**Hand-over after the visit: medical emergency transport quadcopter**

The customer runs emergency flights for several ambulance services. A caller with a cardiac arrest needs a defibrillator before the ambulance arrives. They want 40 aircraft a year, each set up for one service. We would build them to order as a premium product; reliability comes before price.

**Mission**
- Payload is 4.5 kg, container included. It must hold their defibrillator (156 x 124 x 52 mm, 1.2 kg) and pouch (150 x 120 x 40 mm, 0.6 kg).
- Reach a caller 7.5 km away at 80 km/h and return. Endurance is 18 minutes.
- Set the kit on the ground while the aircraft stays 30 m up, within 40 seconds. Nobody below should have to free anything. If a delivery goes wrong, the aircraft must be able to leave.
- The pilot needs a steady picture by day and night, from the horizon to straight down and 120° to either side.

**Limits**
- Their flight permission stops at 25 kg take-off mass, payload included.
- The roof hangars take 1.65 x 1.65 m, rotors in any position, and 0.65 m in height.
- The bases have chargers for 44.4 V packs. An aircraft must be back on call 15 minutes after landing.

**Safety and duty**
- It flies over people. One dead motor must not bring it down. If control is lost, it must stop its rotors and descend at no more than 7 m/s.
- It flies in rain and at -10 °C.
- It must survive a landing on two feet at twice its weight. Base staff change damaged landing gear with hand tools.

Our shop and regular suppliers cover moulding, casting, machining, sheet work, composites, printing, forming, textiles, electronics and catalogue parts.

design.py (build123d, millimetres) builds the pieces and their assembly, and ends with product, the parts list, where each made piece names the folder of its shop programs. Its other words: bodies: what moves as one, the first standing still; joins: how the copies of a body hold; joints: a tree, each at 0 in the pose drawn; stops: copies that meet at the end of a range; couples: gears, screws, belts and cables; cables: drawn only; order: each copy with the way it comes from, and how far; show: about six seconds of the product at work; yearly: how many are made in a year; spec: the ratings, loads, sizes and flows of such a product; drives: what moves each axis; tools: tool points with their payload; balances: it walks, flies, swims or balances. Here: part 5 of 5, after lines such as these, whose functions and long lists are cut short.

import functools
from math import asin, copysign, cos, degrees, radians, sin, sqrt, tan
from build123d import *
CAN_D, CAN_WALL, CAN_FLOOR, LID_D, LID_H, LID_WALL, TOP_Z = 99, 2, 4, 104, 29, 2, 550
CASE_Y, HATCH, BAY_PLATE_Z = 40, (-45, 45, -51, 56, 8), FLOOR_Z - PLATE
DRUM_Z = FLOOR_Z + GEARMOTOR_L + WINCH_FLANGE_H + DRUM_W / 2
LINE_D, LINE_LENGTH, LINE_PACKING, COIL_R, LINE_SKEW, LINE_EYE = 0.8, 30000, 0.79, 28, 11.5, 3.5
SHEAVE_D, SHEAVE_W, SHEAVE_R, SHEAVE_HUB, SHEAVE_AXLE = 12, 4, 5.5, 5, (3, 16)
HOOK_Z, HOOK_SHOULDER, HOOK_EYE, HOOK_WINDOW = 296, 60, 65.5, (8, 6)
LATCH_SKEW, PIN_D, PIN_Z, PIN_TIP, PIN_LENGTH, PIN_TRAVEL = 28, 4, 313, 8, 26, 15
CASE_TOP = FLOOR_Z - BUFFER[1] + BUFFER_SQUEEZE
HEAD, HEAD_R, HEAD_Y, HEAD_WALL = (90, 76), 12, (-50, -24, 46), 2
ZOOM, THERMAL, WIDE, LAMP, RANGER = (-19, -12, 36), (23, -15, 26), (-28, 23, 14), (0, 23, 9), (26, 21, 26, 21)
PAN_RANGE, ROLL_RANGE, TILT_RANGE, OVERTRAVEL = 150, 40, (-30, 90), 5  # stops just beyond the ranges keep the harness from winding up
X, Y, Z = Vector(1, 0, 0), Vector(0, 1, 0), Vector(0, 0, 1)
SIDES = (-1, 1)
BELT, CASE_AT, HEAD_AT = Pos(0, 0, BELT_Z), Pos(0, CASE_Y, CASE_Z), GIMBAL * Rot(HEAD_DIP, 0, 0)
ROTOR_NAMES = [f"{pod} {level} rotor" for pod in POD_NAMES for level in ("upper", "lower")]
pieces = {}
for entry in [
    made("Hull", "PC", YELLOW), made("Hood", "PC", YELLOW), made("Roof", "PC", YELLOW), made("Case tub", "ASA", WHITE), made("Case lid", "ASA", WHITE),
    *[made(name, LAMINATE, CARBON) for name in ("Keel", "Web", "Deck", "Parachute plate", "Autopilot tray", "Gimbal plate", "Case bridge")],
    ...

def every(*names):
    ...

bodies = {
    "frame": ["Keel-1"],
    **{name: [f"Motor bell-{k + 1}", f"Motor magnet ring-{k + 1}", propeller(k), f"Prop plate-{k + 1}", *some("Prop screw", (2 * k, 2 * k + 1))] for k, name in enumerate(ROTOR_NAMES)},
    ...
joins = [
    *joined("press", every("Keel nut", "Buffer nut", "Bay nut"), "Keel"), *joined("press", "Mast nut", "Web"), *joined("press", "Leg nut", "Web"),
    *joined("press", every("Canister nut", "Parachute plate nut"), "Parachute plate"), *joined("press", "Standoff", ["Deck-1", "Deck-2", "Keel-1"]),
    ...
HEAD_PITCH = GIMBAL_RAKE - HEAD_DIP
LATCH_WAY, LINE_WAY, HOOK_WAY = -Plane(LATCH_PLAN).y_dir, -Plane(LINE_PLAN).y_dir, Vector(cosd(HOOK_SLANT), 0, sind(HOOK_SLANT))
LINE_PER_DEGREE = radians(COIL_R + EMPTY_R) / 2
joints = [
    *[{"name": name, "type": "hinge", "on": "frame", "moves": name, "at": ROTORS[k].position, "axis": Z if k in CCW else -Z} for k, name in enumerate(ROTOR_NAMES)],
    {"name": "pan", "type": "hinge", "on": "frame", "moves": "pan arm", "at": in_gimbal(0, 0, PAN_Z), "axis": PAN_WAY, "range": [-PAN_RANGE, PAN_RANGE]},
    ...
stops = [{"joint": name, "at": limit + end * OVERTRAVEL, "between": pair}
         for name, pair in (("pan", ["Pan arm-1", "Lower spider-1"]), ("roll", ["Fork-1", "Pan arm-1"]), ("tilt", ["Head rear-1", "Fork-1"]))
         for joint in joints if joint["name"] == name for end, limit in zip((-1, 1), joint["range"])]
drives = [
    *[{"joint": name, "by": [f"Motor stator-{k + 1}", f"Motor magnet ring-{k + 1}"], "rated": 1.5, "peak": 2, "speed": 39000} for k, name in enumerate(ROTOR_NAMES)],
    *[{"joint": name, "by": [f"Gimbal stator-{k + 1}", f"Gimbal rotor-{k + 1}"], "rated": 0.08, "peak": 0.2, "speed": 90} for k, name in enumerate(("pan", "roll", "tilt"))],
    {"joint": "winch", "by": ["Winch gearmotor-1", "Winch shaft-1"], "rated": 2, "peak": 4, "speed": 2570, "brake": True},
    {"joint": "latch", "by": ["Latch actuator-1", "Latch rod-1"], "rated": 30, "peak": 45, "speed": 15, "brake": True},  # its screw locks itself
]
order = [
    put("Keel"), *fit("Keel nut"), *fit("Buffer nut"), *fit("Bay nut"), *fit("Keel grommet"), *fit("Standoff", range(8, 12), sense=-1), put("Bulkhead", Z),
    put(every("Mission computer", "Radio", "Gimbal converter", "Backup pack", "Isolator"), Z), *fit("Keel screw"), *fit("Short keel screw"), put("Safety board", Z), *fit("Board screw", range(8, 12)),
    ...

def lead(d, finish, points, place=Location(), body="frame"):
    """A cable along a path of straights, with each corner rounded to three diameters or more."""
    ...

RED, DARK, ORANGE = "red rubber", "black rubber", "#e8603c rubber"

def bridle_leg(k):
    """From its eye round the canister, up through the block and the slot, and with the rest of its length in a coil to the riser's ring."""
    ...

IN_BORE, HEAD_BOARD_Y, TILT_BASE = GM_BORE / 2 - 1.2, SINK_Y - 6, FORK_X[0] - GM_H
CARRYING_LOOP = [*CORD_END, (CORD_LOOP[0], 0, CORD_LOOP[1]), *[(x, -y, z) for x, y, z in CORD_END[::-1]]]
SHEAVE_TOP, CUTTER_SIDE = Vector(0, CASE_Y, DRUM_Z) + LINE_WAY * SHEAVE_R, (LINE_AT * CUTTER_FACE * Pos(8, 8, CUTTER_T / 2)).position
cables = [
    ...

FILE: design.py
    *[lead(2, DARK, [(spot[0], HEAD_Y[0] + back, spot[1]), (x, HEAD_BOARD_Y, z)], HEAD_AT, "camera head")
      for spot, back, (x, z) in ((ZOOM, 75, (-16, -12)), (THERMAL, 25, (16, -12)), (WIDE, 22, (-16, 14)), (LAMP, 17, (0, 14)), (RANGER, 24, (16, 14)))],
    # winch line, the case's two carrying loops, and the parachute bridle
    {"d": LINE_D, "finish": "yellow fabric", "through": [["frame", SHEAVE_TOP + LINE_WAY * 40, -LINE_WAY], ["frame", SHEAVE_TOP, -LINE_WAY], ["frame", [0, CASE_Y, DRUM_Z - SHEAVE_R], -Z],
                                                         ["hook", [0, CASE_Y, HOOK_Z + HOOK_EYE + 6], -Z], ["hook", [0, CASE_Y, HOOK_Z + HOOK_EYE], -Z]]},
    *[lead(2, "yellow fabric", [(side * x, CASE_Y + y, z) for x, y, z in CARRYING_LOOP], body="payload case") for side in SIDES],
    *[bridle_leg(k) for k in range(4)],
]


def spun(turns):
    return {name: 360 * turns for name in ROTOR_NAMES}


product = {
    "name": "Medical delivery multirotor",
    "yearly": 40,
    "pieces": pieces,
    "bodies": bodies,
    "joins": joins,
    "joints": joints,
    "stops": stops,
    "couples": [{"follows": "line", "drive": "winch", "ratio": LINE_PER_DEGREE, "drum": "Line coil-1"}],
    "drives": drives,
    "tools": [{"on": "Case stud-1", "at": [0, CASE_Y, CASE_TOP], "payload_kg": 4.5}],
    "balances": True,
    "cables": cables,
    "order": order,
    "show": [
        {"move": {**spun(2), "pan": 75, "roll": 20}, "seconds": 1.2, "steady": True},
        {"move": {**spun(4), "pan": -75, "roll": -20, "tilt": 35}, "seconds": 1.2, "steady": True},
        {"move": {**spun(6), "pan": 0, "roll": 0, "tilt": HEAD_PITCH + TILT_RANGE[1], "latch": PIN_TRAVEL}, "seconds": 1.2, "steady": True},
        {"move": {**spun(8), "winch": 340}, "seconds": 1.2, "steady": True},
        {"move": {**spun(10), "winch": 0, "tilt": 0}, "seconds": 1.2, "steady": True},
        {"move": {**spun(11), "latch": 0}, "seconds": 0.6, "steady": True},
    ],
    "spec": {"size": [None, None, TOP_Z], "grams": 22700, "volts": 44.4, "watts": 3800, "run_hours": 0.3, "hot": {"Battery-1": 35, "Battery-2": 35},
             "loads": [{"on": "Case stud-1", "newtons": 45}, {"on": "Motor base-1", "newtons": 65, "way": Z}, {"on": "Motor base-2", "newtons": 52, "way": Z},
                       # the canopy's opening at 20 m/s
                       *[{"on": name, "newtons": 1250, "way": Z} for name in every("Bridle rail")]]},
}
